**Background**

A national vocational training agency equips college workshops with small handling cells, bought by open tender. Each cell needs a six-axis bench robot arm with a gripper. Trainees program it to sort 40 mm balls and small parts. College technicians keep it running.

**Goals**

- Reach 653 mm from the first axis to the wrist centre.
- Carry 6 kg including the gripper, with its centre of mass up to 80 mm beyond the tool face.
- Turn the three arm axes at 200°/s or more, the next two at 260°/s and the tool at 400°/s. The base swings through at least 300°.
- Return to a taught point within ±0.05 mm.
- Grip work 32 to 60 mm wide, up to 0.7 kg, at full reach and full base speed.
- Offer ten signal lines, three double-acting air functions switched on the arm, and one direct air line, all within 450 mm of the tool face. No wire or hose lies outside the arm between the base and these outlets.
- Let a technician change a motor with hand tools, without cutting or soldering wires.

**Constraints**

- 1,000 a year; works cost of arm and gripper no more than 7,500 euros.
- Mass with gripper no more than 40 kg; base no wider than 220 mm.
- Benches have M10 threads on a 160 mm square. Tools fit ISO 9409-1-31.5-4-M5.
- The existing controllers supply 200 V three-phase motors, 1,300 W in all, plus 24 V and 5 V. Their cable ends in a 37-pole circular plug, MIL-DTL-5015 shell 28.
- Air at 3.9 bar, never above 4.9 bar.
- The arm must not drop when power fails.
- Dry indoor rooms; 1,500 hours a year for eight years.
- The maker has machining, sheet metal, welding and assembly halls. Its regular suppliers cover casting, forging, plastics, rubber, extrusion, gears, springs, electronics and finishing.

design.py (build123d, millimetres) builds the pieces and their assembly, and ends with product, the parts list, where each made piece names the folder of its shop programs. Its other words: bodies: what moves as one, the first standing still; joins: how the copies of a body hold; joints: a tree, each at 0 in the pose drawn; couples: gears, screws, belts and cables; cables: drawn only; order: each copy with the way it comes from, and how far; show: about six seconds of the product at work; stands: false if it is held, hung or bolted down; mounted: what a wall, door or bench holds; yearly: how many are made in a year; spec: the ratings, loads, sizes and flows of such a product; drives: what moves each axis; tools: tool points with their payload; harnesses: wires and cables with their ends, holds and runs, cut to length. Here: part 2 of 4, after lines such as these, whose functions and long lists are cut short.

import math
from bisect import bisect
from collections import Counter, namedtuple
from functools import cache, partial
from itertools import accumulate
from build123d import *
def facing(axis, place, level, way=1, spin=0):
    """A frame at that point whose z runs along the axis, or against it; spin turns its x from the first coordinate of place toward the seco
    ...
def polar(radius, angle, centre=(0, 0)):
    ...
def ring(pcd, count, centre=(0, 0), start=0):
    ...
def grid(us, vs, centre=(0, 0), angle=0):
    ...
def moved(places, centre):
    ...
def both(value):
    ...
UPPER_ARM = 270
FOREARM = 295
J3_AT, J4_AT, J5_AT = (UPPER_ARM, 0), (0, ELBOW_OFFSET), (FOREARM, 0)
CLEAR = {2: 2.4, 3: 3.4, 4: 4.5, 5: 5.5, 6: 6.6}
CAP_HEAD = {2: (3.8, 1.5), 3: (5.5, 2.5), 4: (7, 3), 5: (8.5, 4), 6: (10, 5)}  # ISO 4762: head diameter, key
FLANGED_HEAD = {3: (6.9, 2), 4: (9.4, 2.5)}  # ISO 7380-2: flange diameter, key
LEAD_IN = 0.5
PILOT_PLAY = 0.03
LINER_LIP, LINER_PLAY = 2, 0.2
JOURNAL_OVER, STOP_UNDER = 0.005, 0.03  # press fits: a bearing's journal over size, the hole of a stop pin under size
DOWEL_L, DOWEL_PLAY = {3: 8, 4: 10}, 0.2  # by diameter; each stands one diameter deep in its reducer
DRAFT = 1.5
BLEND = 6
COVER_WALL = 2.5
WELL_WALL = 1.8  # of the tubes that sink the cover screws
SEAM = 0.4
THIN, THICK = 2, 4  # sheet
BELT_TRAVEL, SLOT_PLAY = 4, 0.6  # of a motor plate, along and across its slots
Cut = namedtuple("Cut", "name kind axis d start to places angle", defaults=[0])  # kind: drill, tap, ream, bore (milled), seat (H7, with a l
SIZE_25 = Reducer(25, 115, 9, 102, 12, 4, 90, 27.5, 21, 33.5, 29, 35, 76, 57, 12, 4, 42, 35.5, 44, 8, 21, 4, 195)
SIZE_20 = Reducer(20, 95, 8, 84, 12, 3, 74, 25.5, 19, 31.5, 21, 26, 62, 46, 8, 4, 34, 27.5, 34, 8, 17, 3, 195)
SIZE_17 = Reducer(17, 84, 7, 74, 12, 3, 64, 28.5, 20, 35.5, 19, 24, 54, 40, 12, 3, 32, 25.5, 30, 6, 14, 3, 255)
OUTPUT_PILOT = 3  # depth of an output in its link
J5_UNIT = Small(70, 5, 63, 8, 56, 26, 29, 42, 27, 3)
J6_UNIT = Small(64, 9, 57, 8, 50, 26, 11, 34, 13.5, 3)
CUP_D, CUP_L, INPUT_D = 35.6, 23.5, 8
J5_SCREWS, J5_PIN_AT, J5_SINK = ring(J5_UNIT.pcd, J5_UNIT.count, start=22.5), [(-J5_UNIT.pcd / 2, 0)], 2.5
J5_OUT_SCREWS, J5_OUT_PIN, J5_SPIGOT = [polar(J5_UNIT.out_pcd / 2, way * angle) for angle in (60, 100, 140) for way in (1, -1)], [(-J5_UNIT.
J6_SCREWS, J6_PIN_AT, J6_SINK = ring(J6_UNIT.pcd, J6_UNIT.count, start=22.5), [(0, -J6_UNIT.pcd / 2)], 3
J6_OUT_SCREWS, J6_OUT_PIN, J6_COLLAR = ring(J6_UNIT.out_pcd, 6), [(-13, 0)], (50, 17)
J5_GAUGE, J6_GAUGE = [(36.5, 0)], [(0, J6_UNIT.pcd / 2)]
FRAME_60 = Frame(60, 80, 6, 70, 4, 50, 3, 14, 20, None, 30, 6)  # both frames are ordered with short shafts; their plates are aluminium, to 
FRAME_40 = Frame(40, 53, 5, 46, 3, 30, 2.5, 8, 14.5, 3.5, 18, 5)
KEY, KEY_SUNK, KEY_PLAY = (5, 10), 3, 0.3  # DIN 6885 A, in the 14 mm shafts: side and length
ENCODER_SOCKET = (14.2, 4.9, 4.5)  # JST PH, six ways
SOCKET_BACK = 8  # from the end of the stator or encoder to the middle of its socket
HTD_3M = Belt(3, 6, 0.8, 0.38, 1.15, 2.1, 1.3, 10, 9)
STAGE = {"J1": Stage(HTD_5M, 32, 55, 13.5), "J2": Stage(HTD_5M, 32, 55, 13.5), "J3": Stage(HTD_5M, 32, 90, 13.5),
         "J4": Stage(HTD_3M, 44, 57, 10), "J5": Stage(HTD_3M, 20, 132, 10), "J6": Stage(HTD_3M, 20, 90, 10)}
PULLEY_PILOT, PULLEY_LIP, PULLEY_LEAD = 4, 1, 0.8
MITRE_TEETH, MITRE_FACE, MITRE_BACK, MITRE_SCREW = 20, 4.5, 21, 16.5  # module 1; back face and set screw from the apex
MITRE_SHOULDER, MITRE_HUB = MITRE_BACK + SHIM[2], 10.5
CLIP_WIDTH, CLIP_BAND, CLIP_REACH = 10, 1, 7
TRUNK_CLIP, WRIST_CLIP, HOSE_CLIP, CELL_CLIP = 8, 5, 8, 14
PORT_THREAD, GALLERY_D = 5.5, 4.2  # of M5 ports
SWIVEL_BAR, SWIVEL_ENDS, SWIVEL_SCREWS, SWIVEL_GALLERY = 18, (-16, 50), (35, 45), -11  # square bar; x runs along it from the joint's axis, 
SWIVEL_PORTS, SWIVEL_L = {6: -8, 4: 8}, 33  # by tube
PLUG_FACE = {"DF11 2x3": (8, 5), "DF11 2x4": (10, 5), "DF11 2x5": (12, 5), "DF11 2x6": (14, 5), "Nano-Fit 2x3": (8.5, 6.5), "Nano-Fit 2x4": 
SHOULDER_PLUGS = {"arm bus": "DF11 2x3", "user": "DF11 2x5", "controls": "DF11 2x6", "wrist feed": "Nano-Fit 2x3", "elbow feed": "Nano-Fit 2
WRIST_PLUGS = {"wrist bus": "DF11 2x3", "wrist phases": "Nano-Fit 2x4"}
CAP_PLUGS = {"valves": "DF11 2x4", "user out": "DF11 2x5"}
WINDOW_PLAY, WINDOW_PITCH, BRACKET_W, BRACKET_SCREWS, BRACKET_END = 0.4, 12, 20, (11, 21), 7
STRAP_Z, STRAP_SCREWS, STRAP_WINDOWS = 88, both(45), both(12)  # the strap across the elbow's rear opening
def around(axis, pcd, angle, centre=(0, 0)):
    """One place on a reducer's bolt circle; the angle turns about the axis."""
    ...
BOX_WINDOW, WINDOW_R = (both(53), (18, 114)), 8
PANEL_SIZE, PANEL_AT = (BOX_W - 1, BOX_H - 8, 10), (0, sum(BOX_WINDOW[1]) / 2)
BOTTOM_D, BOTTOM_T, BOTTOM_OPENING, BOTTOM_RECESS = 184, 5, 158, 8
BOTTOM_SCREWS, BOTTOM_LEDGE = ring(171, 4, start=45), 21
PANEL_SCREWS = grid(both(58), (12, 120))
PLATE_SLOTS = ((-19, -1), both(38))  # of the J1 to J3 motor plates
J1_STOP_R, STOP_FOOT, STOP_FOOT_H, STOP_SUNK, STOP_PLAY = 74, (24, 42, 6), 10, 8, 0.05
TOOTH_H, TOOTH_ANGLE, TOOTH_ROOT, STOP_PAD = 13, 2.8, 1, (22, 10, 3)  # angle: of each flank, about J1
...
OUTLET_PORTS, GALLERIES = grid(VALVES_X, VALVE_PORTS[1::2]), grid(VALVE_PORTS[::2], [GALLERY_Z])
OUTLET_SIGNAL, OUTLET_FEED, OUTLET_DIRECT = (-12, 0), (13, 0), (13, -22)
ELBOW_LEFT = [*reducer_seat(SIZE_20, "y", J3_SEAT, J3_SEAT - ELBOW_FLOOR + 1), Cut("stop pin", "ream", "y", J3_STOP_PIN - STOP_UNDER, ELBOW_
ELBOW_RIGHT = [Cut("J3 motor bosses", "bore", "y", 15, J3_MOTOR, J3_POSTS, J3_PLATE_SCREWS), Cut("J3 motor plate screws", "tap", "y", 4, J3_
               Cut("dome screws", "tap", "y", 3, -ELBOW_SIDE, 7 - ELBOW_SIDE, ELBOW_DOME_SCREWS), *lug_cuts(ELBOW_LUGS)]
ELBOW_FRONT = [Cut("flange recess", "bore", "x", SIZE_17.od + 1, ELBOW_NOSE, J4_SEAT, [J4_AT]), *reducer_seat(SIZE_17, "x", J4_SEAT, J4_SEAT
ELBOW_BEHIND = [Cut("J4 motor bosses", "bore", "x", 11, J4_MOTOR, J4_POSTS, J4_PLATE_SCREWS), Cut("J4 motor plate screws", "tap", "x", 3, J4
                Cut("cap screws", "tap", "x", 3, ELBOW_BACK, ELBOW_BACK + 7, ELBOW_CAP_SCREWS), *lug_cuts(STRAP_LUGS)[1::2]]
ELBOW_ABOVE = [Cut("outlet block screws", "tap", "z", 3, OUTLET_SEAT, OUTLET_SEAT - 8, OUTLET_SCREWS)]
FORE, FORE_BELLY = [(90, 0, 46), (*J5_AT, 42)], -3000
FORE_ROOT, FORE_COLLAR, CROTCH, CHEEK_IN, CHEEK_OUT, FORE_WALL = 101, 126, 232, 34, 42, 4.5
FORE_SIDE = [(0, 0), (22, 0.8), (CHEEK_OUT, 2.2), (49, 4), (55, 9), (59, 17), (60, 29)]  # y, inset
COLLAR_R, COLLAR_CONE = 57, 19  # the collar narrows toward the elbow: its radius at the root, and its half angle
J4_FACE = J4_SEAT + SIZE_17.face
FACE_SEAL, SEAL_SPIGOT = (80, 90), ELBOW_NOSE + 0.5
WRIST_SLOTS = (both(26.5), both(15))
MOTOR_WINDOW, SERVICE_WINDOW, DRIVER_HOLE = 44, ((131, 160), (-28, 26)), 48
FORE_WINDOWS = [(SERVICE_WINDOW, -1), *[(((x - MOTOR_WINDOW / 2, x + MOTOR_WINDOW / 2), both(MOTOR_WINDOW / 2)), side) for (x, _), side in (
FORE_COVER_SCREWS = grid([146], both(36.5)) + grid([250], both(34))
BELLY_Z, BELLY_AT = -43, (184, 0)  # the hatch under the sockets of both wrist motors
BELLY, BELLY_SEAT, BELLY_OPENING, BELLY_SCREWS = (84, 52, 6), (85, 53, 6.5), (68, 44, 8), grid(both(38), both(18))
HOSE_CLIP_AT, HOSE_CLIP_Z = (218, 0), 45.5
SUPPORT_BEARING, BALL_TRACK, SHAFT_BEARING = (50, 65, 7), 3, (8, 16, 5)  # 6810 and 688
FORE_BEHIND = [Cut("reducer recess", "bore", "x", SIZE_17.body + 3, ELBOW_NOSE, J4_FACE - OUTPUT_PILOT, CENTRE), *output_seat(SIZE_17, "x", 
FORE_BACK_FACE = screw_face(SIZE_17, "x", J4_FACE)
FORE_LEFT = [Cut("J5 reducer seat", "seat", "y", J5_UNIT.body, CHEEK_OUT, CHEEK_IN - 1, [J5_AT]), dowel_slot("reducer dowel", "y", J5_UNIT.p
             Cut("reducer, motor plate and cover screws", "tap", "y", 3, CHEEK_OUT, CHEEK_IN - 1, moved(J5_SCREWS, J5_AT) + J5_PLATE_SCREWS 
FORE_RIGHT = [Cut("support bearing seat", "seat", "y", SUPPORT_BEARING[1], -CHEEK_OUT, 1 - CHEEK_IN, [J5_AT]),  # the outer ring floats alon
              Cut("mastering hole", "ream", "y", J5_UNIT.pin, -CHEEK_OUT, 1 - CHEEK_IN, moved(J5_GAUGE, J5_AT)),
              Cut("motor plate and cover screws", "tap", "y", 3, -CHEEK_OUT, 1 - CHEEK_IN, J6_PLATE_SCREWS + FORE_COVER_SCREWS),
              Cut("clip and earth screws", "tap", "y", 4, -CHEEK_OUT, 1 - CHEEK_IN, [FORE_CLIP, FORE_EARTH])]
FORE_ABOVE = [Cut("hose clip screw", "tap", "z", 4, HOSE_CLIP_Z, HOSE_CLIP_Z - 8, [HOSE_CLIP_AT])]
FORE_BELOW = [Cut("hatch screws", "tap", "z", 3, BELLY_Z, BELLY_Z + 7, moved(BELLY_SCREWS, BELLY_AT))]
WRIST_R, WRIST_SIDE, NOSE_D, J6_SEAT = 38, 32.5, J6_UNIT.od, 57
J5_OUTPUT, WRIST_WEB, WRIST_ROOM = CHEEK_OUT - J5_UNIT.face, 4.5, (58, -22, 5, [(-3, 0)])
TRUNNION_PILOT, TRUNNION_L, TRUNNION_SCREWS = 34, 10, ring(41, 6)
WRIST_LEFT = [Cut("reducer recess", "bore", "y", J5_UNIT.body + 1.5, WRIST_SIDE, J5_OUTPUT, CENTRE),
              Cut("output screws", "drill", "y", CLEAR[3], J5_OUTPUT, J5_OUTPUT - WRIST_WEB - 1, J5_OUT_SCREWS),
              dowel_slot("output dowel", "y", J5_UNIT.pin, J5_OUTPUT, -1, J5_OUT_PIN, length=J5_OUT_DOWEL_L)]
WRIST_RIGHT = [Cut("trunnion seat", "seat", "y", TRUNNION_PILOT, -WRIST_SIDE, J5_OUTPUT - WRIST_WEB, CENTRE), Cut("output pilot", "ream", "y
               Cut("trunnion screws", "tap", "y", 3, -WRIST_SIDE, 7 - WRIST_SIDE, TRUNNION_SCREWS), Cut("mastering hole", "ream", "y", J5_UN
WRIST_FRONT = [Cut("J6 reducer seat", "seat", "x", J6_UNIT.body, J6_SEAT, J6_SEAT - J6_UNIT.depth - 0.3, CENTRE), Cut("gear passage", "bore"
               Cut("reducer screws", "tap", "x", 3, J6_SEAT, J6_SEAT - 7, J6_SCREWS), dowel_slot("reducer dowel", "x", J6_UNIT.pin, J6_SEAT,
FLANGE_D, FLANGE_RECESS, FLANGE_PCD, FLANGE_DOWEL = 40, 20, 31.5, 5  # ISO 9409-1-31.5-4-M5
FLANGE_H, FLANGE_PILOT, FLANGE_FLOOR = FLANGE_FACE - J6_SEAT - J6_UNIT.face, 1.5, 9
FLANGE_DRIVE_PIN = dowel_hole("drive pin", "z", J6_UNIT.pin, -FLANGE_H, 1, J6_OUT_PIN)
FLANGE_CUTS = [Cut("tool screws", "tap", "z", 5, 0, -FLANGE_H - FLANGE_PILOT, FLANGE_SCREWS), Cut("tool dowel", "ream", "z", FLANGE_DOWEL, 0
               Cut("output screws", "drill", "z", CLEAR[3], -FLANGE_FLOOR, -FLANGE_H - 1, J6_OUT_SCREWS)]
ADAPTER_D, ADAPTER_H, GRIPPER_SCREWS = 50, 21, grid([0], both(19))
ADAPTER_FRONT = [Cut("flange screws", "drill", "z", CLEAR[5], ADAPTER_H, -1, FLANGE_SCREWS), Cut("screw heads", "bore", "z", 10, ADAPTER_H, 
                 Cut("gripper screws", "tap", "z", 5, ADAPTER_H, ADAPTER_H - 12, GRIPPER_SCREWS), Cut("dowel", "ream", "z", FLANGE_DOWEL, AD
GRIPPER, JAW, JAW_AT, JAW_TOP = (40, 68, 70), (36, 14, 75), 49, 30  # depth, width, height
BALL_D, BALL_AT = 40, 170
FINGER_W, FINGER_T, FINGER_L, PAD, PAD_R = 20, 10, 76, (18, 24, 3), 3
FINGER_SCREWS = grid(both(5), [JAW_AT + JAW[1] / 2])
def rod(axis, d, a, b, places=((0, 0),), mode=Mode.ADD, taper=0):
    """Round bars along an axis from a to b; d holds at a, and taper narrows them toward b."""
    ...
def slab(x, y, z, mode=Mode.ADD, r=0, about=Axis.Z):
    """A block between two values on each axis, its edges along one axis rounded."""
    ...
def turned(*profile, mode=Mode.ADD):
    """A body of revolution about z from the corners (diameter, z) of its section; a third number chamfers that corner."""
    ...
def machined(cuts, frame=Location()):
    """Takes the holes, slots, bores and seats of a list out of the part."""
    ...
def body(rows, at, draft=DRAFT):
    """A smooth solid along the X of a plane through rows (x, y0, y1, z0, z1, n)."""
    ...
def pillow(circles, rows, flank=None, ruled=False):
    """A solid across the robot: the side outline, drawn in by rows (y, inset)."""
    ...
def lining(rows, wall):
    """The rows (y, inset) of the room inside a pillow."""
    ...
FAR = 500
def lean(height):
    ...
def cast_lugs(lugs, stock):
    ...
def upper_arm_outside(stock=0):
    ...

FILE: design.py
def upper_arm_room():
    floor, top = ARM_INNER + ARM_FLOOR, ARM_RIM + 4
    with BuildPart() as room:
        add(pillow(ARM, [(floor, ARM_WALL + 1), (top, ARM_WALL - 1)], ARM_WAIST, ruled=True))
        fillet(room.edges().group_by(Axis.Y)[0], 3)
        for x, z, r in ARM:  # the hubs
            rod("y", 2 * r - 4, floor - 1, ARM_WEB + 9.5, [(x, z)], Mode.SUBTRACT, 2)
        rod("y", 12, top + 1, floor - 1, ARM_COVER_SCREWS + ARM_CAP_SCREWS + ARM_CLIPS + [ARM_EARTH], Mode.SUBTRACT, -2)
        with BuildSketch():  # two cross ribs
            with Locations([(x, floor - 1) for x in ARM_RIBS]):
                Trapezoid(8, 20, 88, align=(Align.CENTER, Align.MIN))
        extrude(amount=ARM[0][2], both=True, mode=Mode.SUBTRACT)
    return room.part


@cache
def make_upper_arm():
    with BuildPart() as arm:
        add(upper_arm_outside())
        add(upper_arm_room(), mode=Mode.SUBTRACT)
        machined(ARM_INSIDE + ARM_OUTSIDE + ARM_GAUGES)
        for groove in STOP_GROOVES.values():
            length, width = groove.buffer
            with BuildSketch(Plane.XZ.offset(-ARM_INNER)):
                with BuildLine(mode=Mode.PRIVATE) as track:
                    CenterArc(groove.centre, groove.radius, groove.start, groove.end - groove.start)
                    for place, angle in buffer_places(groove):
                        PolarLine(place, groove.pin / 2 + length - width / 2, angle)
                SlotArc(track.wire(), width)
            extrude(amount=-GROOVE_DEPTH, mode=Mode.SUBTRACT)
    return arm.part


def outlet_slab(outline, z, mode=Mode.ADD):
    x, width, corner = outline
    slab(x, both(width / 2), z, mode, corner)


def elbow_outside(stock=0):
    with BuildPart() as elbow:
        add(pillow(GUSSET, [(-GUSSET_SIDE, lean(GUSSET_SIDE)), (0, 0), (GUSSET_SIDE, lean(GUSSET_SIDE))], ruled=True))
        fillet(elbow.edges().group_by(Axis.Y)[0] + elbow.edges().group_by(Axis.Y)[-1], 12)
        add(body(ELBOW, Plane.XZ))
        fillet(elbow.edges(Select.NEW), ELBOW_WALL)
        add(pillow(ELBOW_DOOR, [(0, 0), (-ELBOW_SIDE - stock, 1.1)], ruled=True))
        rod("y", 2 * ELBOW_R, 0, ELBOW_SIDE, taper=1)
        rod("y", 20, ELBOW_SIDE, 0, [J3_STOP_AT], taper=-DRAFT)
        rod("y", SIZE_20.od + 2, ELBOW_SIDE, J3_SEAT + stock, taper=DRAFT)
        outlet_slab(OUTLET_FLANGE, (OUTLET_SEAT - 10, OUTLET_SEAT + stock))
        if not stock:
            slab((-FAR, ELBOW_BACK), both(FAR), both(FAR), Mode.SUBTRACT)
            slab((ELBOW_NOSE, FAR), both(FAR), both(FAR), Mode.SUBTRACT)
    return elbow.part


def inside(rows, wall):
    return [(x, a + wall, b - wall, c + wall, d - wall, n) for x, a, b, c, d, n in rows]


def elbow_room(stock=0):
    side = GUSSET_SIDE - ELBOW_WALL - 0.5
    with BuildPart() as room:
        add(pillow(GUSSET, [(-side, ELBOW_WALL + lean(side)), (0, ELBOW_WALL), (side, ELBOW_WALL + lean(side))], ruled=True))
        fillet(room.edges().group_by(Axis.Y)[0] + room.edges().group_by(Axis.Y)[-1], 8)
        add(body(inside([(ELBOW_BACK - 5, *ELBOW[0][1:]), *ELBOW[1:-1], (BULKHEAD, 43, 136, -56.5, 56.5, 3.5)], ELBOW_WALL), Plane.XZ))
        rod("y", 2 * (ELBOW_R - ELBOW_WALL - 1), -ELBOW_SIDE, ELBOW_FLOOR)
        add(pillow(ELBOW_DOOR, [(-ELBOW_WALL, ELBOW_WALL + 0.5), (-ELBOW_SIDE - 4, ELBOW_WALL + 0.9)], ruled=True))
        rod("y", 10, -ELBOW_SIDE - 5, 13 - ELBOW_SIDE, ELBOW_DOME_SCREWS, Mode.SUBTRACT)
        rod("x", 9.5, ELBOW_BACK - 6, ELBOW_BACK + 13, ELBOW_CAP_SCREWS, Mode.SUBTRACT)
        rod("y", 13, J3_POSTS - stock / 2, ELBOW_SIDE, J3_PLATE_SCREWS, Mode.SUBTRACT, -2)
        rod("x", 10, J4_POSTS - stock / 2, BULKHEAD + 4, J4_PLATE_SCREWS, Mode.SUBTRACT, -1)
        rod("y", 18, ELBOW_SIDE - STOP_GRIP - 3, ELBOW_SIDE, [J3_STOP_AT], Mode.SUBTRACT, -1)  # boss of the stop pin
        cast_lugs(ELBOW_LUGS + STRAP_LUGS, stock)
    return room.part


@cache
def make_elbow_housing():
    with BuildPart() as elbow:
        add(elbow_outside())
        add(elbow_room(), mode=Mode.SUBTRACT)
        outlet_slab(OUTLET_OPENING, (OUTLET_SEAT, OUTLET_UNDER), Mode.SUBTRACT)
        machined(ELBOW_LEFT + ELBOW_RIGHT + ELBOW_FRONT + ELBOW_BEHIND + ELBOW_ABOVE)
    return elbow.part


@cache
def forearm_side():
    """The left half of the forearm with its cover."""
    return pillow(FORE, FORE_SIDE, FORE_BELLY)


def forearm_outside(stock=0):
    with BuildPart() as forearm:
        add(forearm_side())
        slab((FORE_COLLAR + stock, FAR), (CHEEK_OUT + stock, FAR), both(FAR), Mode.SUBTRACT)
        slab((0, ELBOW_NOSE - stock if stock else FORE_ROOT), both(FAR), both(FAR), Mode.SUBTRACT)
        mirror(about=Plane.XZ)
        with BuildSketch():
            Polygon(*[polar(run, COLLAR_CONE, (FORE_ROOT, COLLAR_R)) for run in (-10, 40)], (FORE_ROOT - 10, 2 * COLLAR_R), align=None)
        revolve(axis=Axis.X, mode=Mode.SUBTRACT)
        rod("x", FACE_SEAL[0], SEAL_SPIGOT, FORE_ROOT)
        rod("z", 13, HOSE_CLIP_Z, HOSE_CLIP_Z - 4, [HOSE_CLIP_AT], taper=-30)
    return forearm.part


def forearm_gap():
    with BuildPart() as gap:
        slab((CROTCH, FOREARM + 60), both(CHEEK_IN), both(60), r=5)
    return gap.part


def belly_cut(outline, height):
    with BuildSketch(Plane.XY.offset(BELLY_Z)) as shape:
        with Locations(BELLY_AT):
            RectangleRounded(*outline)
    extrude(shape.sketch, height, mode=Mode.SUBTRACT)


def forearm_room(stock=0):
    with BuildPart() as room:
        add(pillow(FORE, [(-CHEEK_IN, FORE_WALL + 2), (0, FORE_WALL), (CHEEK_IN, FORE_WALL + 2)], FORE_BELLY, ruled=True))
        fillet(room.faces().filter_by(Plane.XZ).edges(), BLEND / 2)
        slab((J4_FACE + SIZE_17.web + 1.5, CROTCH - 4), both(FAR), both(FAR), Mode.INTERSECT)
        for (x, z), way in FORE_WINDOWS:
            slab(x, (0, way * (CHEEK_OUT + stock)), z, r=5, about=Axis.Y)
        for way in (1, -1):
            rod("y", 9, way * (CHEEK_IN + 1), way * (CHEEK_IN - 7), FORE_COVER_SCREWS[:2], Mode.SUBTRACT)
        rod("x", DRIVER_HOLE - 2 * stock, CROTCH - 6, CROTCH + 2)  # the driver reaches the J4 screws through here
        belly_cut(BELLY_SEAT, 5.5)  # land of the hatch
    return room.part


@cache
def make_forearm():
    with BuildPart() as forearm:
        add(forearm_outside())
        add(forearm_gap(), mode=Mode.SUBTRACT)
        add(forearm_room(), mode=Mode.SUBTRACT)
        belly_cut(BELLY_SEAT, -5)
        belly_cut(BELLY_OPENING, 7)
        machined(FORE_BEHIND + [FORE_BACK_FACE] + FORE_LEFT + FORE_RIGHT + FORE_ABOVE + FORE_BELOW)
    return forearm.part


def wrist_outside(stock=0):
    with BuildPart() as wrist:
        for side in both(WRIST_SIDE):
            rod("y", 2 * WRIST_R, 0, side, taper=DRAFT)
        fillet(wrist.faces().filter_by(Plane.XZ).edges(), 5)
        rod("x", NOSE_D, 0, J6_SEAT + stock)
        fillet(wrist.edges(Select.NEW), BLEND / 2)
    return wrist.part


def wrist_room():
    with BuildPart() as room:
        rod("y", *WRIST_ROOM)
        fillet(room.edges().filter_by(GeomType.CIRCLE), BLEND / 2)
    return room.part


@cache
def make_wrist_body():
    with BuildPart() as wrist:
        add(wrist_outside())
        add(wrist_room(), mode=Mode.SUBTRACT)
        machined(WRIST_LEFT + WRIST_RIGHT + WRIST_FRONT)
    return wrist.part


# ---------------------------------------------------------------- moulded covers
# Each form is the pair (outside, room) that the cavity and the core of its mould shape.
def wells(axis, d, start, way, screws, middle):
    """Sinks a round well at each screw, or a scallop that opens away from a middle."""
    for u, v in screws if middle else ():
        with BuildSketch(Plane(facing(axis, (u, v), start, way, math.degrees(math.atan2(v - middle[1], u - middle[0]))))) as scallop:
            SlotCenterPoint((d, 0), (0, 0), d)
        extrude(scallop.sketch, 60, taper=-0.75, mode=Mode.SUBTRACT)
    if not middle:
        rod(axis, d, start, start + way * 60, screws, Mode.SUBTRACT, -0.75)


def cover_form(outer, inner, axis, rim, way, screws, size, middle=None):
    well = FLANGED_HEAD[size][0] + 1
    with BuildPart() as outside:
        add(outer)
        wells(axis, well, rim + way * COVER_WALL, way, screws, middle)
        rod(axis, CLEAR[size], rim - way, rim + way * (COVER_WALL + 1), screws, Mode.SUBTRACT)
    with BuildPart() as room:
        add(inner)
        wells(axis, well + 2 * WELL_WALL, rim - way * 3, way, screws, middle)
    return outside.part, room.part


def pillow_room(circles, rows, flank=None):
    (y, inset), *rest = lining(rows, COVER_WALL)
    return pillow(circles, [(y - math.copysign(1, rest[0][0] - y), inset - 0.1), *rest], flank)


def shell(form, zone=None):
    with BuildPart() as cover:
        add(form[0])
        add(form[1], mode=Mode.SUBTRACT)
        if zone:
            add(zone, mode=Mode.INTERSECT)
    return cover.part


def shoulder_cover_form():
    return cover_form(pillow(HEAD, SHOULDER_COVER), pillow_room(HEAD, SHOULDER_COVER), "y", HEAD_RIM, -1, SHOULDER_COVER_SCREWS, 4)


@cache
def arm_cover_form():
    return cover_form(pillow(ARM, ARM_COVER, ARM_WAIST), pillow_room(ARM, ARM_COVER, ARM_WAIST), "y", ARM_RIM, 1, ARM_COVER_SCREWS + ARM_CAP_SCREWS, 4)


def arm_cover_zone():
    with BuildPart() as zone:
        slab((-FAR, UPPER_ARM), (ARM_RIM - 2, ARM_RIM + 45), both(FAR))
        rod("y", 2 * ARM_SEAM_R + SEAM, ARM_RIM - 2, ARM_RIM + 45, [J3_AT], Mode.SUBTRACT, -0.75)
    return zone.part


def arm_cap_zone():
    with BuildPart() as zone:
        rod("y", 2 * ARM_SEAM_R - SEAM, ARM_RIM - 2, ARM_RIM + 45, [J3_AT], taper=0.75)
    return zone.part


def elbow_cap_form():
    return cover_form(body(ELBOW_CAP, Plane.XZ), body(ELBOW_CAP_ROOM, Plane.XZ), "x", ELBOW_BACK, -1, ELBOW_CAP_SCREWS, 3, (0, sum(ELBOW_CAP[-1][1:3]) / 2))

def elbow_dome_form():
    return cover_form(pillow(ELBOW_DOOR, ELBOW_DOME), pillow_room(ELBOW_DOOR, ELBOW_DOME), "y", -ELBOW_SIDE, -1, ELBOW_DOME_SCREWS, 3)


def forearm_cover_form():
    return cover_form(forearm_side(), pillow_room(FORE, FORE_SIDE, FORE_BELLY), "y", CHEEK_OUT, 1, FORE_COVER_SCREWS, 3)


def forearm_cover_zone():
    with BuildPart() as zone:
        with BuildSketch():
            Polygon((FORE_COLLAR + SEAM, CHEEK_OUT), (FAR, CHEEK_OUT), (FAR, CHEEK_OUT + 20), (FORE_COLLAR + 2 * SEAM, CHEEK_OUT + 20), align=None)
        extrude(amount=FAR, both=True)
    return zone.part


def make_shoulder_cover():
    return shell(shoulder_cover_form())


def make_arm_cover():
    return shell(arm_cover_form(), arm_cover_zone())


def make_arm_cap():
    return shell(arm_cover_form(), arm_cap_zone())


def make_elbow_cap():
    return shell(elbow_cap_form())


def make_elbow_dome():
    return shell(elbow_dome_form())


@cache
def make_forearm_cover():
    return shell(forearm_cover_form(), forearm_cover_zone())


# ---------------------------------------------------------------- sheet metal
def tapped(size, thickness, places, name="screws"):
    return Cut(name, "tap", "z", size, thickness, -0.1, places)


def motor_threads(frame):
    return [tapped(frame.screw, frame.plate, ring(frame.pcd, 4, start=45), "motor screws")]


def motor_plate_blank(frame, outline, slots):
    """The motor sits at the origin, and the belt pulls toward -x."""
    with BuildSketch() as blank:
        Polygon(*[(x, -y) for x, y in outline], *outline[::-1], align=None)
        fillet(blank.vertices(), 3)
        Circle(frame.pilot / 2 + 0.15, mode=Mode.SUBTRACT)
        with Locations(grid(*slots)):
            SlotCenterToCenter(BELT_TRAVEL, frame.screw + SLOT_PLAY, mode=Mode.SUBTRACT)
    return blank.sketch


def plate(blank, thickness, cuts=()):
    with BuildPart() as flat:
        extrude(blank, thickness, dir=(0, 0, 1))
        machined(cuts)
    return flat.part


def main_motor_plate_blank():
    return motor_plate_blank(FRAME_60, [(-31, 34), (-25, 45), (6, 45), (30, 27)], PLATE_SLOTS)


def j4_motor_plate_blank():
    return motor_plate_blank(FRAME_40, [(-27, 36), (-12, 36), (-4, 22), (21, 22)], J4_SLOTS)


def wrist_motor_plate_blank():
    return motor_plate_blank(FRAME_40, [(-34, 22), (34, 22)], WRIST_SLOTS)


@cache
def make_main_motor_plate():
    return plate(main_motor_plate_blank(), FRAME_60.plate, motor_threads(FRAME_60))


def make_j4_motor_plate():
    return plate(j4_motor_plate_blank(), FRAME_40.plate, motor_threads(FRAME_40))


@cache
def make_wrist_motor_plate():
    return plate(wrist_motor_plate_blank(), FRAME_40.plate, motor_threads(FRAME_40))


PANEL_THREADS = [tapped(3, THICK, MAIN_SCREWS + TRAY_SCREWS)]
GASKET_EDGES = [(*[high - low + 2 * land for low, high in BOX_WINDOW], WINDOW_R + land) for land in (GASKET_LAND, 0)]


def bottom_plate_blank():
    with BuildSketch() as blank:
        Circle(BOTTOM_D / 2)
        with Locations(BOTTOM_SCREWS):
            Circle(CLEAR[4] / 2, mode=Mode.SUBTRACT)
    return blank.sketch


def make_bottom_plate():
    return plate(bottom_plate_blank(), BOTTOM_T)


def connector_plate_blank():
    with BuildSketch() as blank:
        with Locations(PANEL_AT):
            RectangleRounded(*PANEL_SIZE)
        with Locations(PANEL_SCREWS):
            Circle(CLEAR[4] / 2, mode=Mode.SUBTRACT)
        for places, d in (([MAIN_AT], MAIN_D), ([SIGNAL_AT], 16), *[([AIR_AT[tube]], neck) for tube, neck in AIR_NECK.items()]):
            with Locations(places):
                Circle(d / 2 + 0.2, mode=Mode.SUBTRACT)
    return blank.sketch


def make_connector_plate():
    return plate(connector_plate_blank(), THICK, PANEL_THREADS)


def panel_gasket_blank():
    with BuildSketch() as blank:
        with Locations(PANEL_AT):
            RectangleRounded(*GASKET_EDGES[0])
            RectangleRounded(*GASKET_EDGES[1], mode=Mode.SUBTRACT)
    return blank.sketch


def make_panel_gasket():
    return plate(panel_gasket_blank(), GASKET)


def shoulder_hatch_blank():
    with BuildSketch() as blank:
        RectangleRounded(*HATCH)
        with Locations(HATCH_SCREWS):
            Circle(CLEAR[4] / 2, mode=Mode.SUBTRACT)
    return blank.sketch


def make_shoulder_hatch():
    return plate(shoulder_hatch_blank(), THIN)


def forearm_hatch_blank():
    with BuildSketch() as blank:
        RectangleRounded(*BELLY)
        with Locations(BELLY_SCREWS):
            Circle(CLEAR[3] / 2, mode=Mode.SUBTRACT)
    return blank.sketch


def make_forearm_hatch():
    return plate(forearm_hatch_blank(), THIN)


@cache
def make_j1_buffer():
    with BuildPart() as buffer:
        with BuildSketch():
            RectangleRounded(*STOP_PAD[:2], PAD_R)
        extrude(amount=STOP_PAD[2])
    return buffer.part


def groove_buffer(groove):
    with BuildPart() as buffer:
        with BuildSketch():
            SlotOverall(*groove.buffer)
        extrude(amount=BUFFER_T)
    return buffer.part


def make_j2_buffer():
    return groove_buffer(STOP_GROOVES["J2"])


def make_j3_buffer():
    return groove_buffer(STOP_GROOVES["J3"])


def finger_pad_blank():
    with BuildSketch() as blank:
        RectangleRounded(*PAD[:2], PAD_R)
    return blank.sketch


@cache
def make_finger_pad():
    return plate(finger_pad_blank(), PAD[2])


# An angle has its heel on the y axis, one leg along x and one up z, and an inner radius of one thickness.
# Each leg is sketched with x as the distance from the heel, and begins where the bend ends.
Angle = namedtuple("Angle", "thickness span lying standing threads")


def angle_bracket(angle):
    t, (start, end) = angle.thickness, angle.span
    with BuildPart() as bracket:
        extrude(angle.lying, t, dir=(0, 0, 1))
        extrude(Plane((t, 0, 0), x_dir=(0, 0, 1), z_dir=(-1, 0, 0)) * angle.standing, t, dir=(-1, 0, 0))
        with BuildSketch(Plane.XZ.offset(-start)):
            with Locations((2 * t, 2 * t)):
                Circle(2 * t)
                Circle(t, mode=Mode.SUBTRACT)
            Rectangle(2 * t, 2 * t, align=Align.MIN, mode=Mode.INTERSECT)
        extrude(amount=start - end)
        machined(angle.threads)
    return bracket.part


def leg(thickness, length, span, holes=(), d=0):
    with BuildSketch() as flat:
        with Locations((2 * thickness, span[0])):
            Rectangle(length - 2 * thickness, span[1] - span[0], align=Align.MIN)
        fillet(flat.vertices().group_by(Axis.X)[-1], 3)
        if holes:
            with Locations(holes):
                Circle(d / 2, mode=Mode.SUBTRACT)
    return flat.sketch


TRAY_FRAME = Pos(PANEL + THICK, 0, TRAY_Z)
CELL_SCREWS = [(x, y + way * (CELL_CLIP / 2 + CLIP_REACH)) for (x, y), way in zip(CELL_AT, (1, -1))]
BOARD_SCREWS = moved(BOARD_HOLES, BOARD_AT)


def battery_tray_angle():
    shifted = lambda places: [(x - PANEL - THICK, y) for x, y in places]
    return Angle(THICK, TRAY_LIP[:2], leg(THICK, TRAY_L, both(TRAY_W / 2)), leg(THICK, TRAY_LIP[2], TRAY_LIP[:2], [(z - TRAY_Z, y) for y, z in TRAY_SCREWS], CLEAR[3]),
                 [tapped(3, THICK, shifted(BOARD_SCREWS)), tapped(4, THICK, shifted(CELL_SCREWS + [POST_AT, EARTH_AT]))])


def make_battery_tray():
    return angle_bracket(battery_tray_angle())


def plug_window(plug):
    return [side + WINDOW_PLAY for side in PLUG_FACE[plug]]


def plug_bracket_angle(plugs):
    span = both(BRACKET_W / 2)
    with BuildSketch() as standing:
        add(leg(THIN, WINDOW_PITCH * len(plugs) + BRACKET_END, span))
        for k, plug in enumerate(plugs.values(), 1):
            with Locations((k * WINDOW_PITCH, 0)):
                Rectangle(*plug_window(plug), rotation=90, mode=Mode.SUBTRACT)
    return Angle(THIN, span, leg(THIN, BRACKET_SCREWS[-1] + BRACKET_END, span, grid(BRACKET_SCREWS, [0]), CLEAR[4]), standing.sketch, [])


def make_shoulder_plug_bracket():
    return angle_bracket(plug_bracket_angle(SHOULDER_PLUGS))


def make_elbow_plug_bracket():
    return angle_bracket(plug_bracket_angle(WRIST_PLUGS))


def plug_strap_blank():
    with BuildSketch() as blank:
        SlotOverall(2 * (STRAP_SCREWS[1] + BRACKET_END), BRACKET_W)
        with Locations(grid(STRAP_SCREWS, [0])):
            Circle(CLEAR[4] / 2, mode=Mode.SUBTRACT)
        for x, plug in zip(STRAP_WINDOWS, CAP_PLUGS.values()):
            with Locations((x, 0)):
                Rectangle(*plug_window(plug), mode=Mode.SUBTRACT)
    return blank.sketch


def make_plug_strap():
    return plate(plug_strap_blank(), THIN)


def make_battery_board():
    with BuildPart() as board:
        with BuildSketch():
            Rectangle(*BOARD[:2])
            with Locations(BOARD_HOLES):
                Circle(1.6, mode=Mode.SUBTRACT)
        extrude(amount=BOARD[2])
    return board.part


# ---------------------------------------------------------------- turned and milled pieces
def pulley_d(stage):
    return stage.teeth * stage.belt.pitch / math.pi - 2 * stage.belt.land


def pulley_grooves(stage, start, width):
    belt = stage.belt
    with BuildSketch(Plane.XY.offset(start)) as grooves:
        with PolarLocations(pulley_d(stage) / 2 + 1, stage.teeth):
            SlotOverall(2 * belt.depth + 2, belt.groove)
    extrude(grooves.sketch, width, mode=Mode.SUBTRACT)


def pulley_screws(unit, stage):
    return [Cut("input screws", "drill", "z", CLEAR[3], 0, stage.belt.face - PULLEY_PILOT + 0.1, ring(unit.in_pcd, 6))]


def input_pulley(unit, stage):
    d, face = pulley_d(stage), stage.belt.face
    with BuildPart() as pulley:
        turned((unit.bore, 0), (d, 0, PULLEY_LEAD), (d, face - PULLEY_LIP), (unit.in_d + 3, face - PULLEY_LIP), (unit.in_d + 3, face), (unit.in_d, face, 0.3), (unit.in_d, face - PULLEY_PILOT), (unit.bore, face - PULLEY_PILOT))
        pulley_grooves(stage, 0, face)
        machined(pulley_screws(unit, stage))
    return pulley.part


@cache
def make_input_pulley_25():
    return input_pulley(SIZE_25, STAGE["J1"])


def make_input_pulley_20():
    return input_pulley(SIZE_20, STAGE["J3"])


def make_input_pulley_17():
    return input_pulley(SIZE_17, STAGE["J4"])


def liner_section(unit, stage):
    """Outside and bore, each from the mouth down; z = 0 is the reducer's output face, against which the link traps the lip."""
    end = -(unit.face + unit.tail + stage.belt.face - PULLEY_PILOT + unit.bore // 3)
    top, tube, collar = unit.web + 2, unit.bore - 2, unit.collar - LINER_PLAY
    return ([(collar - 2, top), (collar, top - 1), (collar, LINER_LIP), (collar + 3, LINER_LIP), (collar + 3, 0), (tube, 0), (tube, end)],
            [(tube + 7, top), (tube + 1, top - 2), (unit.way, top - 7), (unit.way, end)])


def cable_liner(unit, stage):
    outside, bore = liner_section(unit, stage)
    with BuildPart() as liner:
        turned(*outside[::-1], *bore)
    return liner.part


@cache
def make_cable_liner_25():
    return cable_liner(SIZE_25, STAGE["J1"])


def make_cable_liner_20():
    return cable_liner(SIZE_20, STAGE["J3"])


def make_cable_liner_17():
    return cable_liner(SIZE_17, STAGE["J4"])


TRUNNION_IN = MITRE_SHOULDER - WRIST_SIDE  # z = 0 is the side of the wrist body
TRUNNION_FITS = (TRUNNION_PILOT - PILOT_PLAY, SUPPORT_BEARING[0] + JOURNAL_OVER, SHAFT_BEARING[1] + 0.01)  # the outer rings of the shaft's bearings slide in
END_FLOAT = 0.1  # of the cross shaft: the outer seat is this much deeper than its bearing
TRUNNION_CUTS = [Cut("screws", "drill", "z", CLEAR[3], TRUNNION_L, -0.1, TRUNNION_SCREWS), Cut("screw heads", "bore", "z", 6, TRUNNION_L, TRUNNION_L - 4, TRUNNION_SCREWS)]
# The mitre gears run in 45 cm3 of lithium EP gear grease, NLGI 0, which fills two thirds of their room. It goes in by one port while the other vents, and is renewed every three years.
# The reducers' seals and the two sealed bearings of the cross shaft keep it in; the three flanges are set with anaerobic sealant.
GREASE_PORTS = ring(27, 2, start=90)
GREASE_CUTS = [Cut("grease ports", "tap", "z", 5, TRUNNION_L, TRUNNION_L - PORT_THREAD, GREASE_PORTS), Cut("grease ways", "drill", "z", 3, TRUNNION_L, TRUNNION_IN - 0.1, GREASE_PORTS)]


def make_wrist_trunnion():
    (pilot, journal, seat), width = TRUNNION_FITS, SHAFT_BEARING[2]
    with BuildPart() as trunnion:
        turned((seat, TRUNNION_IN, 0.3), (pilot, TRUNNION_IN, LEAD_IN), (pilot, 0), (journal, 0, LEAD_IN), (journal, TRUNNION_L - 1), (journal + 3, TRUNNION_L - 1), (journal + 3, TRUNNION_L),
               (seat, TRUNNION_L, 0.3), (seat, TRUNNION_L - width - END_FLOAT), (seat - 2, TRUNNION_L - width - END_FLOAT), (seat - 2, TRUNNION_IN + width), (seat, TRUNNION_IN + width))
        machined(TRUNNION_CUTS + GREASE_CUTS)
    return trunnion.part


WRIST_PULLEY = CHEEK_OUT + STAGE["J6"].standoff - HTD_3M.hub / 2
CROSS_SHAFT = (8.5, WRIST_SIDE + TRUNNION_L, WRIST_PULLEY, WRIST_PULLEY + HTD_3M.hub)  # gear end, collar from and to, pulley end, from the wrist centre
CROSS_D, CROSS_COLLAR, CROSS_FLATS = SHAFT_BEARING[0] + JOURNAL_OVER, 10.5, [(CROSS_SHAFT[0], MITRE_BACK - 2), (CROSS_SHAFT[2] + 1, CROSS_SHAFT[3])]


def make_cross_shaft():
    d, (inner, collar, pulley, outer) = CROSS_D, CROSS_SHAFT
    with BuildPart() as shaft:
        turned((0, inner), (d, inner, 0.3), (d, collar), (CROSS_COLLAR, collar), (CROSS_COLLAR, pulley), (d, pulley), (d, outer, 0.3), (0, outer))
        for flat in CROSS_FLATS:
            slab((FRAME_40.flat, d), both(d), flat, Mode.SUBTRACT)
    return shaft.part


def make_tool_flange():
    back = -FLANGE_H - FLANGE_PILOT
    with BuildPart() as flange:
        turned((0, -FLANGE_H), (J6_UNIT.out_d, -FLANGE_H), (J6_UNIT.out_d, back, 0.3), (FLANGE_D, back), (FLANGE_D, 0, LEAD_IN), (FLANGE_RECESS, 0, LEAD_IN), (FLANGE_RECESS, -FLANGE_FLOOR), (0, -FLANGE_FLOOR))
        machined([*FLANGE_CUTS, FLANGE_DRIVE_PIN])
    return flange.part


ADAPTER_SPIGOT = 4


def make_gripper_adapter():
    spigot = FLANGE_RECESS - PILOT_PLAY
    with BuildPart() as adapter:
        turned((0, -ADAPTER_SPIGOT), (spigot, -ADAPTER_SPIGOT, LEAD_IN), (spigot, 0), (ADAPTER_D, 0, LEAD_IN), (ADAPTER_D, ADAPTER_H, LEAD_IN), (0, ADAPTER_H))
        machined(ADAPTER_FRONT)
    return adapter.part


FINGER_FACE, FINGER_HEEL = BALL_D / 2 + PAD[2] - 0.2, JAW_AT + JAW[1]  # the pads give 0.2
FINGER_CUTS = [Cut("jaw screws", "drill", "z", CLEAR[4], 0, FINGER_T + 0.1, FINGER_SCREWS)]


def finger_outline():
    back = FINGER_FACE + FINGER_T
    with BuildSketch() as outline:
        Polygon((FINGER_FACE, 0), (FINGER_HEEL, 0), (FINGER_HEEL, FINGER_T), (back, FINGER_T), (back, FINGER_L - 12), (back - 4, FINGER_L), (FINGER_FACE, FINGER_L), align=None)
        fillet(outline.vertices().sort_by_distance((back, FINGER_T))[0], 7)
    return outline.sketch


@cache
def make_finger():
    with BuildPart() as finger:
        extrude(Plane.YZ * finger_outline(), FINGER_W / 2, both=True)
        machined(FINGER_CUTS)
    return finger.part


STOP_CUTS = [Cut("screws", "drill", "z", CLEAR[6], STOP_FOOT_H, -0.1, STOP_SCREWS), Cut("screw heads", "bore", "z", 11, STOP_FOOT_H, STOP_FOOT_H - 6, STOP_SCREWS)]
STOP_OUTLINE = (STOP_FOOT[0] - STOP_PLAY, STOP_FOOT[1] - STOP_PLAY, STOP_FOOT[2])


def tooth_half(x):
    """Half the tooth's thickness; x runs outward from the middle of the block."""
    return (J1_STOP_R + x) * math.tan(math.radians(TOOTH_ANGLE))


@cache
def make_j1_stop_block():
    inner, outer = both(STOP_OUTLINE[0] / 2)
    with BuildPart() as block:
        with BuildSketch():
            RectangleRounded(*STOP_OUTLINE)
        extrude(amount=STOP_FOOT_H)
        with BuildSketch(Plane.XY.offset(STOP_FOOT_H)):
            Polygon(*[(x, way * tooth_half(x)) for x, way in ((inner, -1), (outer, -1), (outer, 1), (inner, 1))], align=None)
        extrude(amount=TOOTH_H)
        fillet(block.edges().filter_by_position(Axis.Z, STOP_FOOT_H, STOP_FOOT_H).sort_by_distance((0, 0, STOP_FOOT_H))[:2], TOOTH_ROOT)
        machined(STOP_CUTS)
    return block.part


OUTLET_FRONT = OUTLET_BODY[0][1]
OUTLET_ABOVE = [Cut("screws", "drill", "z", CLEAR[3], OUTLET_TOP, OUTLET_SEAT - 0.1, OUTLET_SCREWS), Cut("signal socket", "drill", "z", 16.2, OUTLET_TOP, OUTLET_SEAT - 0.1, [OUTLET_SIGNAL]),
                Cut("air ways", "drill", "z", 2.5, OUTLET_TOP, OUTLET_UNDER - 0.1, OUTLET_PORTS), Cut("direct line", "tap", "z", 5, OUTLET_TOP, OUTLET_UNDER - 0.1, [OUTLET_DIRECT]),
                Cut("user ports", "tap", "z", 5, OUTLET_TOP, OUTLET_TOP - PORT_THREAD, OUTLET_PORTS)]
OUTLET_BELOW = [Cut("valve ports", "drill", "z", 2.5, OUTLET_UNDER, GALLERY_Z, grid(VALVES_X, VALVE_PORTS[::2])), Cut("supply", "tap", "z", 5, OUTLET_UNDER, OUTLET_UNDER + PORT_THREAD, [OUTLET_FEED]),
                Cut("valve screws", "tap", "z", 2, OUTLET_UNDER, OUTLET_UNDER + 7, [place for x in VALVES_X for place in moved(VALVE_SCREWS, (x, 0))])]
OUTLET_AHEAD = [Cut("exhaust galleries", "drill", "x", GALLERY_D, OUTLET_FRONT, VALVES_X[0] - 3, GALLERIES[::2]), Cut("supply gallery", "drill", "x", GALLERY_D, OUTLET_FRONT, OUTLET_FEED[0], GALLERIES[1:2]),
                Cut("silencers and plug", "tap", "x", 5, OUTLET_FRONT, OUTLET_FRONT - PORT_THREAD, GALLERIES)]


def make_outlet_block():
    with BuildPart() as block:
        outlet_slab(OUTLET_FLANGE, (OUTLET_SEAT, OUTLET_TOP))
        outlet_slab(OUTLET_BODY, (OUTLET_UNDER, OUTLET_SEAT))
        machined(OUTLET_ABOVE + OUTLET_BELOW + OUTLET_AHEAD)
    return block.part


FACE_PORTS, SIDE_PORTS = grid(SWIVEL_PORTS.values(), [0]), grid(SWIVEL_PORTS.values(), [SWIVEL_GALLERY])
SWIVEL_ABOVE = [Cut("screws", "drill", "z", CLEAR[4], 0, -SWIVEL_BAR - 0.1, grid(SWIVEL_SCREWS, [0])), Cut("air ways", "drill", "z", GALLERY_D, 0, SWIVEL_GALLERY - 3, FACE_PORTS),
                Cut("ports of the rotary fittings", "tap", "z", 5, 0, -PORT_THREAD, FACE_PORTS)]
SWIVEL_BESIDE = [Cut("ports of the barbs", "tap", "y", 5, SWIVEL_BAR / 2, SWIVEL_BAR / 2 - PORT_THREAD, SIDE_PORTS), Cut("cross ways", "drill", "y", 3, SWIVEL_BAR / 2, 0, SIDE_PORTS)]


@cache
def make_swivel_block():
    with BuildPart() as block:
        slab(SWIVEL_ENDS, both(SWIVEL_BAR / 2), (0, -SWIVEL_BAR))
        machined(SWIVEL_ABOVE + SWIVEL_BESIDE)
    return block.part


# ---------------------------------------------------------------- bought units, inside
def cup_sizes(unit):
    """Diameter of the flexspline, and the levels between which its teeth mesh."""
    return 2.54 * unit.size, 7 - unit.depth, 15 - unit.depth


@cache
def make_reducer_housing(unit):
    (cup, low, high), hole, top, race = cup_sizes(unit), unit.shaft + 0.6, unit.face - OUTPUT_PILOT - 1, unit.out_d + 0.6
    with BuildPart() as housing:
        turned((hole, -unit.depth), (unit.body, -unit.depth, 0.8), (unit.body, 0), (unit.od, 0), (unit.od, unit.flange, 0.5), (unit.body, unit.flange), (unit.body, top, 0.8),
               (race, top), (race, 2), (cup + 4, 2), (cup + 4, high), (cup + 0.8, high), (cup + 0.8, low - 1), (hole, low - 1))
        rod("z", unit.screw + 0.5, 0, unit.flange, ring(unit.pcd, unit.count), Mode.SUBTRACT)
        rod("z", unit.pin, 0, unit.pin + DOWEL_PLAY, around("z", unit.pcd, 180 / unit.count), Mode.SUBTRACT)
        rod("z", unit.pin, 0, unit.flange, around("z", unit.pcd, unit.gauge), Mode.SUBTRACT)
    return housing.part


@cache
def make_reducer_output(unit):
    (cup, low, high), hole = cup_sizes(unit), unit.shaft + 0.8
    with BuildPart() as output:
        turned((hole, 2.3), (cup - 2, 2.3), (cup - 2, low), (cup, low), (cup, 2.3), (unit.out_d, 2.3), (unit.out_d, unit.face, 0.5), (hole, unit.face))
        rod("z", unit.out_screw, unit.face, unit.face - 2 * unit.out_screw, ring(unit.out_pcd, unit.out_count), Mode.SUBTRACT)
        rod("z", unit.pin, unit.face, unit.face - unit.pin - DOWEL_PLAY, around("z", unit.out_pcd, 180 / unit.out_count), Mode.SUBTRACT)
    return output.part


@cache
def make_wave_generator(unit):
    (cup, low, high), collar = cup_sizes(unit), -unit.depth - 0.3
    with BuildPart() as shaft:
        turned((unit.bore, -unit.tail), (unit.in_d, -unit.tail, 0.3), (unit.in_d, collar), (unit.shaft, collar), (unit.shaft, low), (cup - 2.8, low), (cup - 2.8, high),
               (unit.shaft, high), (unit.shaft, unit.face - 1), (unit.bore, unit.face - 1))
        rod("z", 3, -unit.tail, 5 - unit.tail, ring(unit.in_pcd, 6), Mode.SUBTRACT)
    return shaft.part


# The J5 unit has its flange at the input end, the J6 unit at the output end. z = 0 is the seat, and z points to the output.
def make_j5_reducer_housing():
    u, hole, race = J5_UNIT, INPUT_D + 0.2, J5_UNIT.depth - 10
    with BuildPart() as housing:
        turned((hole, -u.flange), (u.od, -u.flange, 0.3), (u.od, 0), (u.body, 0), (u.body, u.depth, 0.5), (u.out_d + 0.6, u.depth), (u.out_d + 0.6, race), (CUP_D + 0.8, race), (CUP_D + 0.8, 0), (hole, 0))
        rod("z", CLEAR[3], 0, -u.flange, J5_SCREWS, Mode.SUBTRACT)
        rod("z", 6, J5_SINK - u.flange, -u.flange, J5_SCREWS, Mode.SUBTRACT)
        rod("z", u.pin, 0, -u.pin - DOWEL_PLAY, J5_PIN_AT, Mode.SUBTRACT)
    return housing.part


def make_j5_reducer_output():
    u, race, mouth, (spigot, high) = J5_UNIT, J5_UNIT.depth - 9.7, 0.5, J5_SPIGOT
    with BuildPart() as output:
        turned((0, CUP_L - 2), (CUP_D - 2, CUP_L - 2), (CUP_D - 2, mouth), (CUP_D, mouth), (CUP_D, race), (u.out_d, race), (u.out_d, u.face, 0.3), (spigot, u.face), (spigot, u.face + high, LEAD_IN), (0, u.face + high))
        rod("z", 3, u.face, u.face - 6, J5_OUT_SCREWS, Mode.SUBTRACT)
        rod("z", u.pin, u.face, u.face - u.pin - DOWEL_PLAY, J5_OUT_PIN, Mode.SUBTRACT)
    return output.part


def small_wave_generator(end, cam, shoulder=None):
    neck = [(INPUT_D, shoulder), (MITRE_HUB, shoulder), (MITRE_HUB, cam)] if shoulder else [(INPUT_D, cam)]
    with BuildPart() as shaft:
        turned((0, end), (INPUT_D, end, 0.3), *neck, (CUP_D - 2.8, cam), (CUP_D - 2.8, cam + 6), (0, cam + 6))
        slab((FRAME_40.flat, INPUT_D), both(INPUT_D), (end, end + 10), Mode.SUBTRACT)
    return shaft.part


def make_j5_wave_generator():
    return small_wave_generator(CHEEK_OUT - CROSS_SHAFT[3], 0.3)


def make_j6_reducer_housing():
    u, hole, boss, (collar, top), lip = J6_UNIT, MITRE_HUB + 0.2, MITRE_SHOULDER + 1 - J6_SEAT, J6_COLLAR, FLANGE_D + 0.6
    with BuildPart() as housing:
        turned((hole, boss), (20, boss, 0.5), (20, -u.depth), (u.body, -u.depth, 0.5), (u.body, 0), (u.od, 0), (u.od, u.flange, 0.3), (collar, u.flange), (collar, top, 1), (lip, top), (lip, u.flange),
               (u.out_d + 0.6, u.flange), (u.out_d + 0.6, 0.3), (CUP_D + 0.8, 0.3), (CUP_D + 0.8, -CUP_L - 0.5), (hole, -CUP_L - 0.5))
        with Locations([(x, y, u.flange) for x, y in J6_SCREWS]):
            CounterBoreHole(CLEAR[3] / 2, 3, J6_SINK)
        rod("z", u.pin, 0, u.pin + DOWEL_PLAY, J6_PIN_AT, Mode.SUBTRACT)
        rod("z", u.pin, u.flange, u.flange - 5, J6_GAUGE, Mode.SUBTRACT)
    return housing.part


def make_j6_reducer_output():
    u = J6_UNIT
    with BuildPart() as output:
        turned((0, -2), (CUP_D - 2, -2), (CUP_D - 2, -CUP_L), (CUP_D, -CUP_L), (CUP_D, 0), (u.out_d, 0), (u.out_d, u.face, 0.3), (0, u.face))
        rod("z", 3, u.face, u.face - 6, J6_OUT_SCREWS, Mode.SUBTRACT)
        rod("z", u.pin, u.face, u.face - u.pin - DOWEL_PLAY, J6_OUT_PIN, Mode.SUBTRACT)
    return output.part


def make_j6_wave_generator():
    return small_wave_generator(CROSS_SHAFT[0] - J6_SEAT, -CUP_L - 0.2, MITRE_SHOULDER - J6_SEAT)


# A servo motor's flange lies on z = 0 with the shaft up; its sockets face +x.
def socket_levels(motor):
    power = SOCKET_BACK - motor.stator - motor.brake
    return power, power - motor.encoder


def power_socket(motor):
    """Micro-Fit, 3 mm pitch, two rows. The braked motors of the two frames differ, so that the plugs of J3 and J4 can't be swapped."""
    ways = {FRAME_60: 4, FRAME_40: 3}[motor.frame] if motor.brake else 2
    return f"Micro-Fit 2x{ways}", (3 * ways + 1.3, 7.3, 6)


def motor_socket(motor, level, size):
    wide, high, deep = size
    slab((motor.frame.side / 2 - deep, motor.frame.side), both(wide / 2), (level - high / 2, level + high / 2), Mode.SUBTRACT)


def motor_section(frame, fluted=True):
    with BuildSketch() as outline:
        Rectangle(frame.side, frame.side)
        Circle(frame.corner / 2, mode=Mode.INTERSECT)
        with PolarLocations(frame.pcd / 2 + 4 * fluted, 4, 45):
            Circle(frame.screw + 4 if fluted else CLEAR[frame.screw] / 2, mode=Mode.SUBTRACT)
    return outline.sketch


@cache
def make_motor_stator(motor):
    frame = motor.frame
    with BuildPart() as stator:
        extrude(motor_section(frame, False), -frame.flange)
        extrude(motor_section(frame), -motor.stator)
        rod("z", frame.pilot, 0, frame.pilot_h)
        rod("z", frame.shaft + 0.2, frame.pilot_h, -motor.stator, mode=Mode.SUBTRACT)
        rod("z", frame.rotor + 1, -8, 13 - motor.stator, mode=Mode.SUBTRACT)
        if not motor.brake:
            motor_socket(motor, socket_levels(motor)[0], power_socket(motor)[1])
    return stator.part


@cache
def make_motor_rotor(motor):
    frame, tail = motor.frame, -motor.stator - motor.brake - 8
    with BuildPart() as rotor:
        turned((0, tail), (frame.shaft, tail), (frame.shaft, 13.3 - motor.stator), (frame.rotor, 13.3 - motor.stator), (frame.rotor, -8.3), (frame.shaft, -8.3),
               (frame.shaft, frame.shaft_l, 0.4), (0, frame.shaft_l))
        if frame.flat:
            slab((frame.flat, frame.shaft), both(frame.shaft), (frame.plate, frame.shaft_l), Mode.SUBTRACT)
        else:
            add(KEY_SEAT * make_key(), mode=Mode.SUBTRACT)
    return rotor.part


KEY_SEAT = facing("x", (0, STAGE["J1"].standoff), FRAME_60.shaft / 2 - KEY_SUNK, 1, 90)
KEY_TOP = FRAME_60.shaft / 2 - KEY_SUNK + KEY[0]


@cache
def make_key():
    side, length = KEY
    with BuildPart() as key:
        with BuildSketch():
            SlotOverall(length, side)
        extrude(amount=side)
    return key.part

@cache
def make_motor_brake(motor):
    with BuildPart() as brake:
        extrude(Pos(0, 0, -motor.stator) * motor_section(motor.frame), -motor.brake)
        rod("z", motor.frame.shaft + 1, 0, -FAR, mode=Mode.SUBTRACT)
        motor_socket(motor, socket_levels(motor)[0], power_socket(motor)[1])
    return brake.part


@cache
def make_motor_encoder(motor):
    d, top = 0.75 * motor.frame.side, -motor.stator - motor.brake
    level, end, hole = socket_levels(motor)[1], top - motor.encoder, motor.frame.shaft + 1
    with BuildPart() as encoder:
        turned((0, end), (d, end, 2), (d, top), (hole, top), (hole, top - 9), (0, top - 9))
        slab((hole, motor.frame.side / 2), both(9), (level - 4.5, level + 4.5))
        motor_socket(motor, level, ENCODER_SOCKET)
    return encoder.part


@cache
def make_stock_pulley(stage, frame, flanged=True):
    d, width, rim = pulley_d(stage), stage.belt.hub, pulley_d(stage) + stage.belt.pitch + 1
    with BuildPart() as pulley:
        if flanged:
            turned((frame.shaft, -width / 2), (rim, -width / 2), (rim, 1 - width / 2), (d, 1 - width / 2), (d, width / 2 - 1), (rim, width / 2 - 1), (rim, width / 2), (frame.shaft, width / 2))
            pulley_grooves(stage, 1 - width / 2, width - 2)
        else:
            turned((frame.shaft, -width / 2), (d, -width / 2, PULLEY_LEAD), (d, width / 2, PULLEY_LEAD), (frame.shaft, width / 2))
            pulley_grooves(stage, -width / 2, width)
        rod("x", frame.screw, 0, d, mode=Mode.SUBTRACT)
        if not frame.flat:
            slab((0, KEY_TOP + KEY_PLAY), both(KEY[0] / 2), both(width), Mode.SUBTRACT)
            rod("y", frame.screw, 0, d, mode=Mode.SUBTRACT)
    return pulley.part


@cache
def make_belt(stage):
    """Round the motor's pulley at the origin and the driven one toward -x."""
    belt, r = stage.belt, pulley_d(stage) / 2
    runs = [Pos(-k * belt.pitch, way * r) * Rot(0, 0, way * 90) for k in range(1, stage.centres // belt.pitch) for way in (1, -1)]
    wraps = [Pos(x, 0) * Rot(0, 0, start + 360 * k / stage.teeth) * Pos(r, 0) for x, start in ((0, -90), (-stage.centres, 90)) for k in range(stage.teeth // 2 + 1)]
    with BuildPart() as loop:
        with BuildSketch():
            with Locations((-stage.centres / 2, 0)):
                SlotCenterToCenter(stage.centres, 2 * (r + belt.land + belt.back))
                SlotCenterToCenter(stage.centres, 2 * r, mode=Mode.SUBTRACT)
            with Locations(runs + wraps):
                Polygon((-belt.tooth, -0.18 * belt.groove), (0.3, -0.5 * belt.groove), (0.3, 0.5 * belt.groove), (-belt.tooth, 0.18 * belt.groove), align=None)
        extrude(amount=belt.width / 2, both=True)
    return loop.part


@cache
def make_mitre_gear():
    """The apex of its pitch cone is the origin."""
    cone, pressure = MITRE_TEETH / math.sqrt(2), math.radians(20)
    toe, involute = 1 - MITRE_FACE / cone, lambda a: math.tan(a) - a
    spot = lambda share, height: (math.sqrt(2) * share * (cone + height), share * (cone - height) / math.sqrt(2))
    half_gap = lambda r: (math.pi / 4 + 0.06) / cone - involute(pressure) + involute(math.acos(min(cone * math.cos(pressure) / r, 1)))
    flank = [(r * math.cos(half_gap(r)) - cone, r * math.sin(half_gap(r))) for r in (cone - 1.25, cone - 0.6, cone, cone + 0.6, cone + 1.25)]
    line = Plane((0, 0, 0), x_dir=(1, 0, -1), z_dir=(1, 0, 1))
    gap = Solid.make_loft([line * Wire.make_polygon([(s * x, s * y, s * cone) for x, y in flank + [(x, -y) for x, y in flank[::-1]]]) for s in (toe - 0.03, 1.03)], True)
    with BuildPart() as gear:
        turned((INPUT_D, spot(toe, -2)[1]), spot(toe, -2), spot(toe, 1), spot(1, 1), spot(1, -2.5), (spot(1, -2.5)[0], MITRE_BACK - 1),
               (MITRE_HUB, MITRE_BACK - 1), (MITRE_HUB, MITRE_BACK), (INPUT_D, MITRE_BACK))
        with PolarLocations(0, MITRE_TEETH):
            add(gap, mode=Mode.SUBTRACT)
        rod("x", 3, 0, 10, [(0, MITRE_SCREW)], Mode.SUBTRACT)
    return gear.part


@cache
def make_bearing_ring(size, outer, ridge=0):
    bore, outside, width = size
    split, fit = bore + (outside - bore) / 3 + 0.1 * outer, outside if outer else bore
    balls = [(split, 0.25 * width), (split + ridge, width / 2), (split, 0.75 * width)] if ridge else []
    with BuildPart() as race:
        turned((fit, 0, 0.2), (split, 0, 0.2), *balls, (split, width, 0.2), (fit, width, 0.2))
    return race.part


def hexagon(flats, start, amount, mode=Mode.ADD):
    with BuildSketch(Plane.XY.offset(start)) as six:
        RegularPolygon(flats / 2, 6, major_radius=False)
    extrude(six.sketch, amount, mode=mode)


@cache
def make_cap_screw(size, length):
    head, key = CAP_HEAD[size]
    with BuildPart() as screw:
        turned((0, -length), (size, -length, 0.12 * size), (size, 0), (head, 0), (head, size, 0.1 * size), (0, size))
        hexagon(key, size, -0.55 * size, Mode.SUBTRACT)
    return screw.part


@cache
def make_flanged_screw(size, length):
    (flange, key), rim, top = FLANGED_HEAD[size], 0.2 * size, 0.55 * size
    with BuildPart() as screw:
        turned((0, -length), (size, -length, 0.12 * size), (size, 0), (flange, 0), (flange, rim), (1.8 * size, rim), (1.8 * size, top), (0, top))
        fillet(screw.edges().group_by(Axis.Z)[-1], 0.33 * size)
        hexagon(key, top, -0.35 * size, Mode.SUBTRACT)
    return screw.part


@cache
def make_set_screw(size, length):
    with BuildPart() as screw:
        turned((0, -length), (size, -length, 0.12 * size), (size, 0), (0, 0))
        hexagon(size / 2, 0, -size / 2, Mode.SUBTRACT)
    return screw.part


@cache
def make_dowel(d, length):
    with BuildPart() as dowel:
        turned((0, 0), (d, 0, d / 10), (d, length, d / 10), (0, length))
    return dowel.part


@cache
def make_washer(bore, outside, thickness):
    with BuildPart() as washer:
        turned((bore, 0), (outside, 0), (outside, thickness), (bore, thickness))
    return washer.part


@cache
def make_standoff(size, length):
    with BuildPart() as standoff:
        hexagon(CAP_HEAD[size][0], 0, length)
        rod("z", size, 0, 2 - 2 * size)
        rod("z", size, length, length + 1 - 2 * size, mode=Mode.SUBTRACT)
    return standoff.part


def clip_eye(d):
    return -d / 2 - CLIP_REACH, 0, d / 2 + CLIP_BAND


@cache
def make_clip(d):
    x, _, z = clip_eye(d)
    with BuildPart() as clip:
        slab((x, 5), both(CLIP_WIDTH / 2), (0, 2 * CLIP_BAND))
        fillet(clip.edges().filter_by(Axis.Z).group_by(Axis.X)[-1], 4)
        rod("y", d + 2 * CLIP_BAND, *both(CLIP_WIDTH / 2), [(x, z)])
        rod("y", d, *both(CLIP_WIDTH), [(x, z)], Mode.SUBTRACT)
        Hole(CLEAR[4] / 2)
    return clip.part


def make_face_seal():
    bore, outside, lip = FACE_SEAL[0] - 2, FACE_SEAL[1], ELBOW_NOSE - 0.5  # free sizes: it is stretched over its spigot, and its lip presses on the nose
    with BuildPart() as seal:
        turned((bore, FORE_ROOT), (bore, ELBOW_NOSE + 1), (outside - 4, ELBOW_NOSE + 1), (outside - 2, lip), (outside, lip), (outside, FORE_ROOT))
    return seal.part


def make_hole_plug():
    d = DRIVER_HOLE
    with BuildPart() as plug:
        turned((0, 0), (d - 3, 0), (d - 3, -5.5), (d - 1, -5.5), (d + 1, -4.2), (d, -4.2), (d, 0), (d + 3, 0), (d + 3, 1.5, 1), (0, 1.5))
    return plug.part


@cache
def make_cell():
    with BuildPart() as cell:
        turned((0, -CELL_L / 2), (CELL_D, -CELL_L / 2, 0.8), (CELL_D, CELL_L / 2, 0.8), (0, CELL_L / 2))
    return cell.part


MAIN_BACK, MAIN_FRONT, MAIN_PLUG_L, SIGNAL_BACK, SIGNAL_FRONT, INLET_BACK, INLET_FRONT, SUPPLY_L = 20, 20, 84, 7, 16, 18, 13, 22
SIGNAL_NECK, BARB_L, ELBOW_FITTING = 10, 8, (18.5, 0, 12)
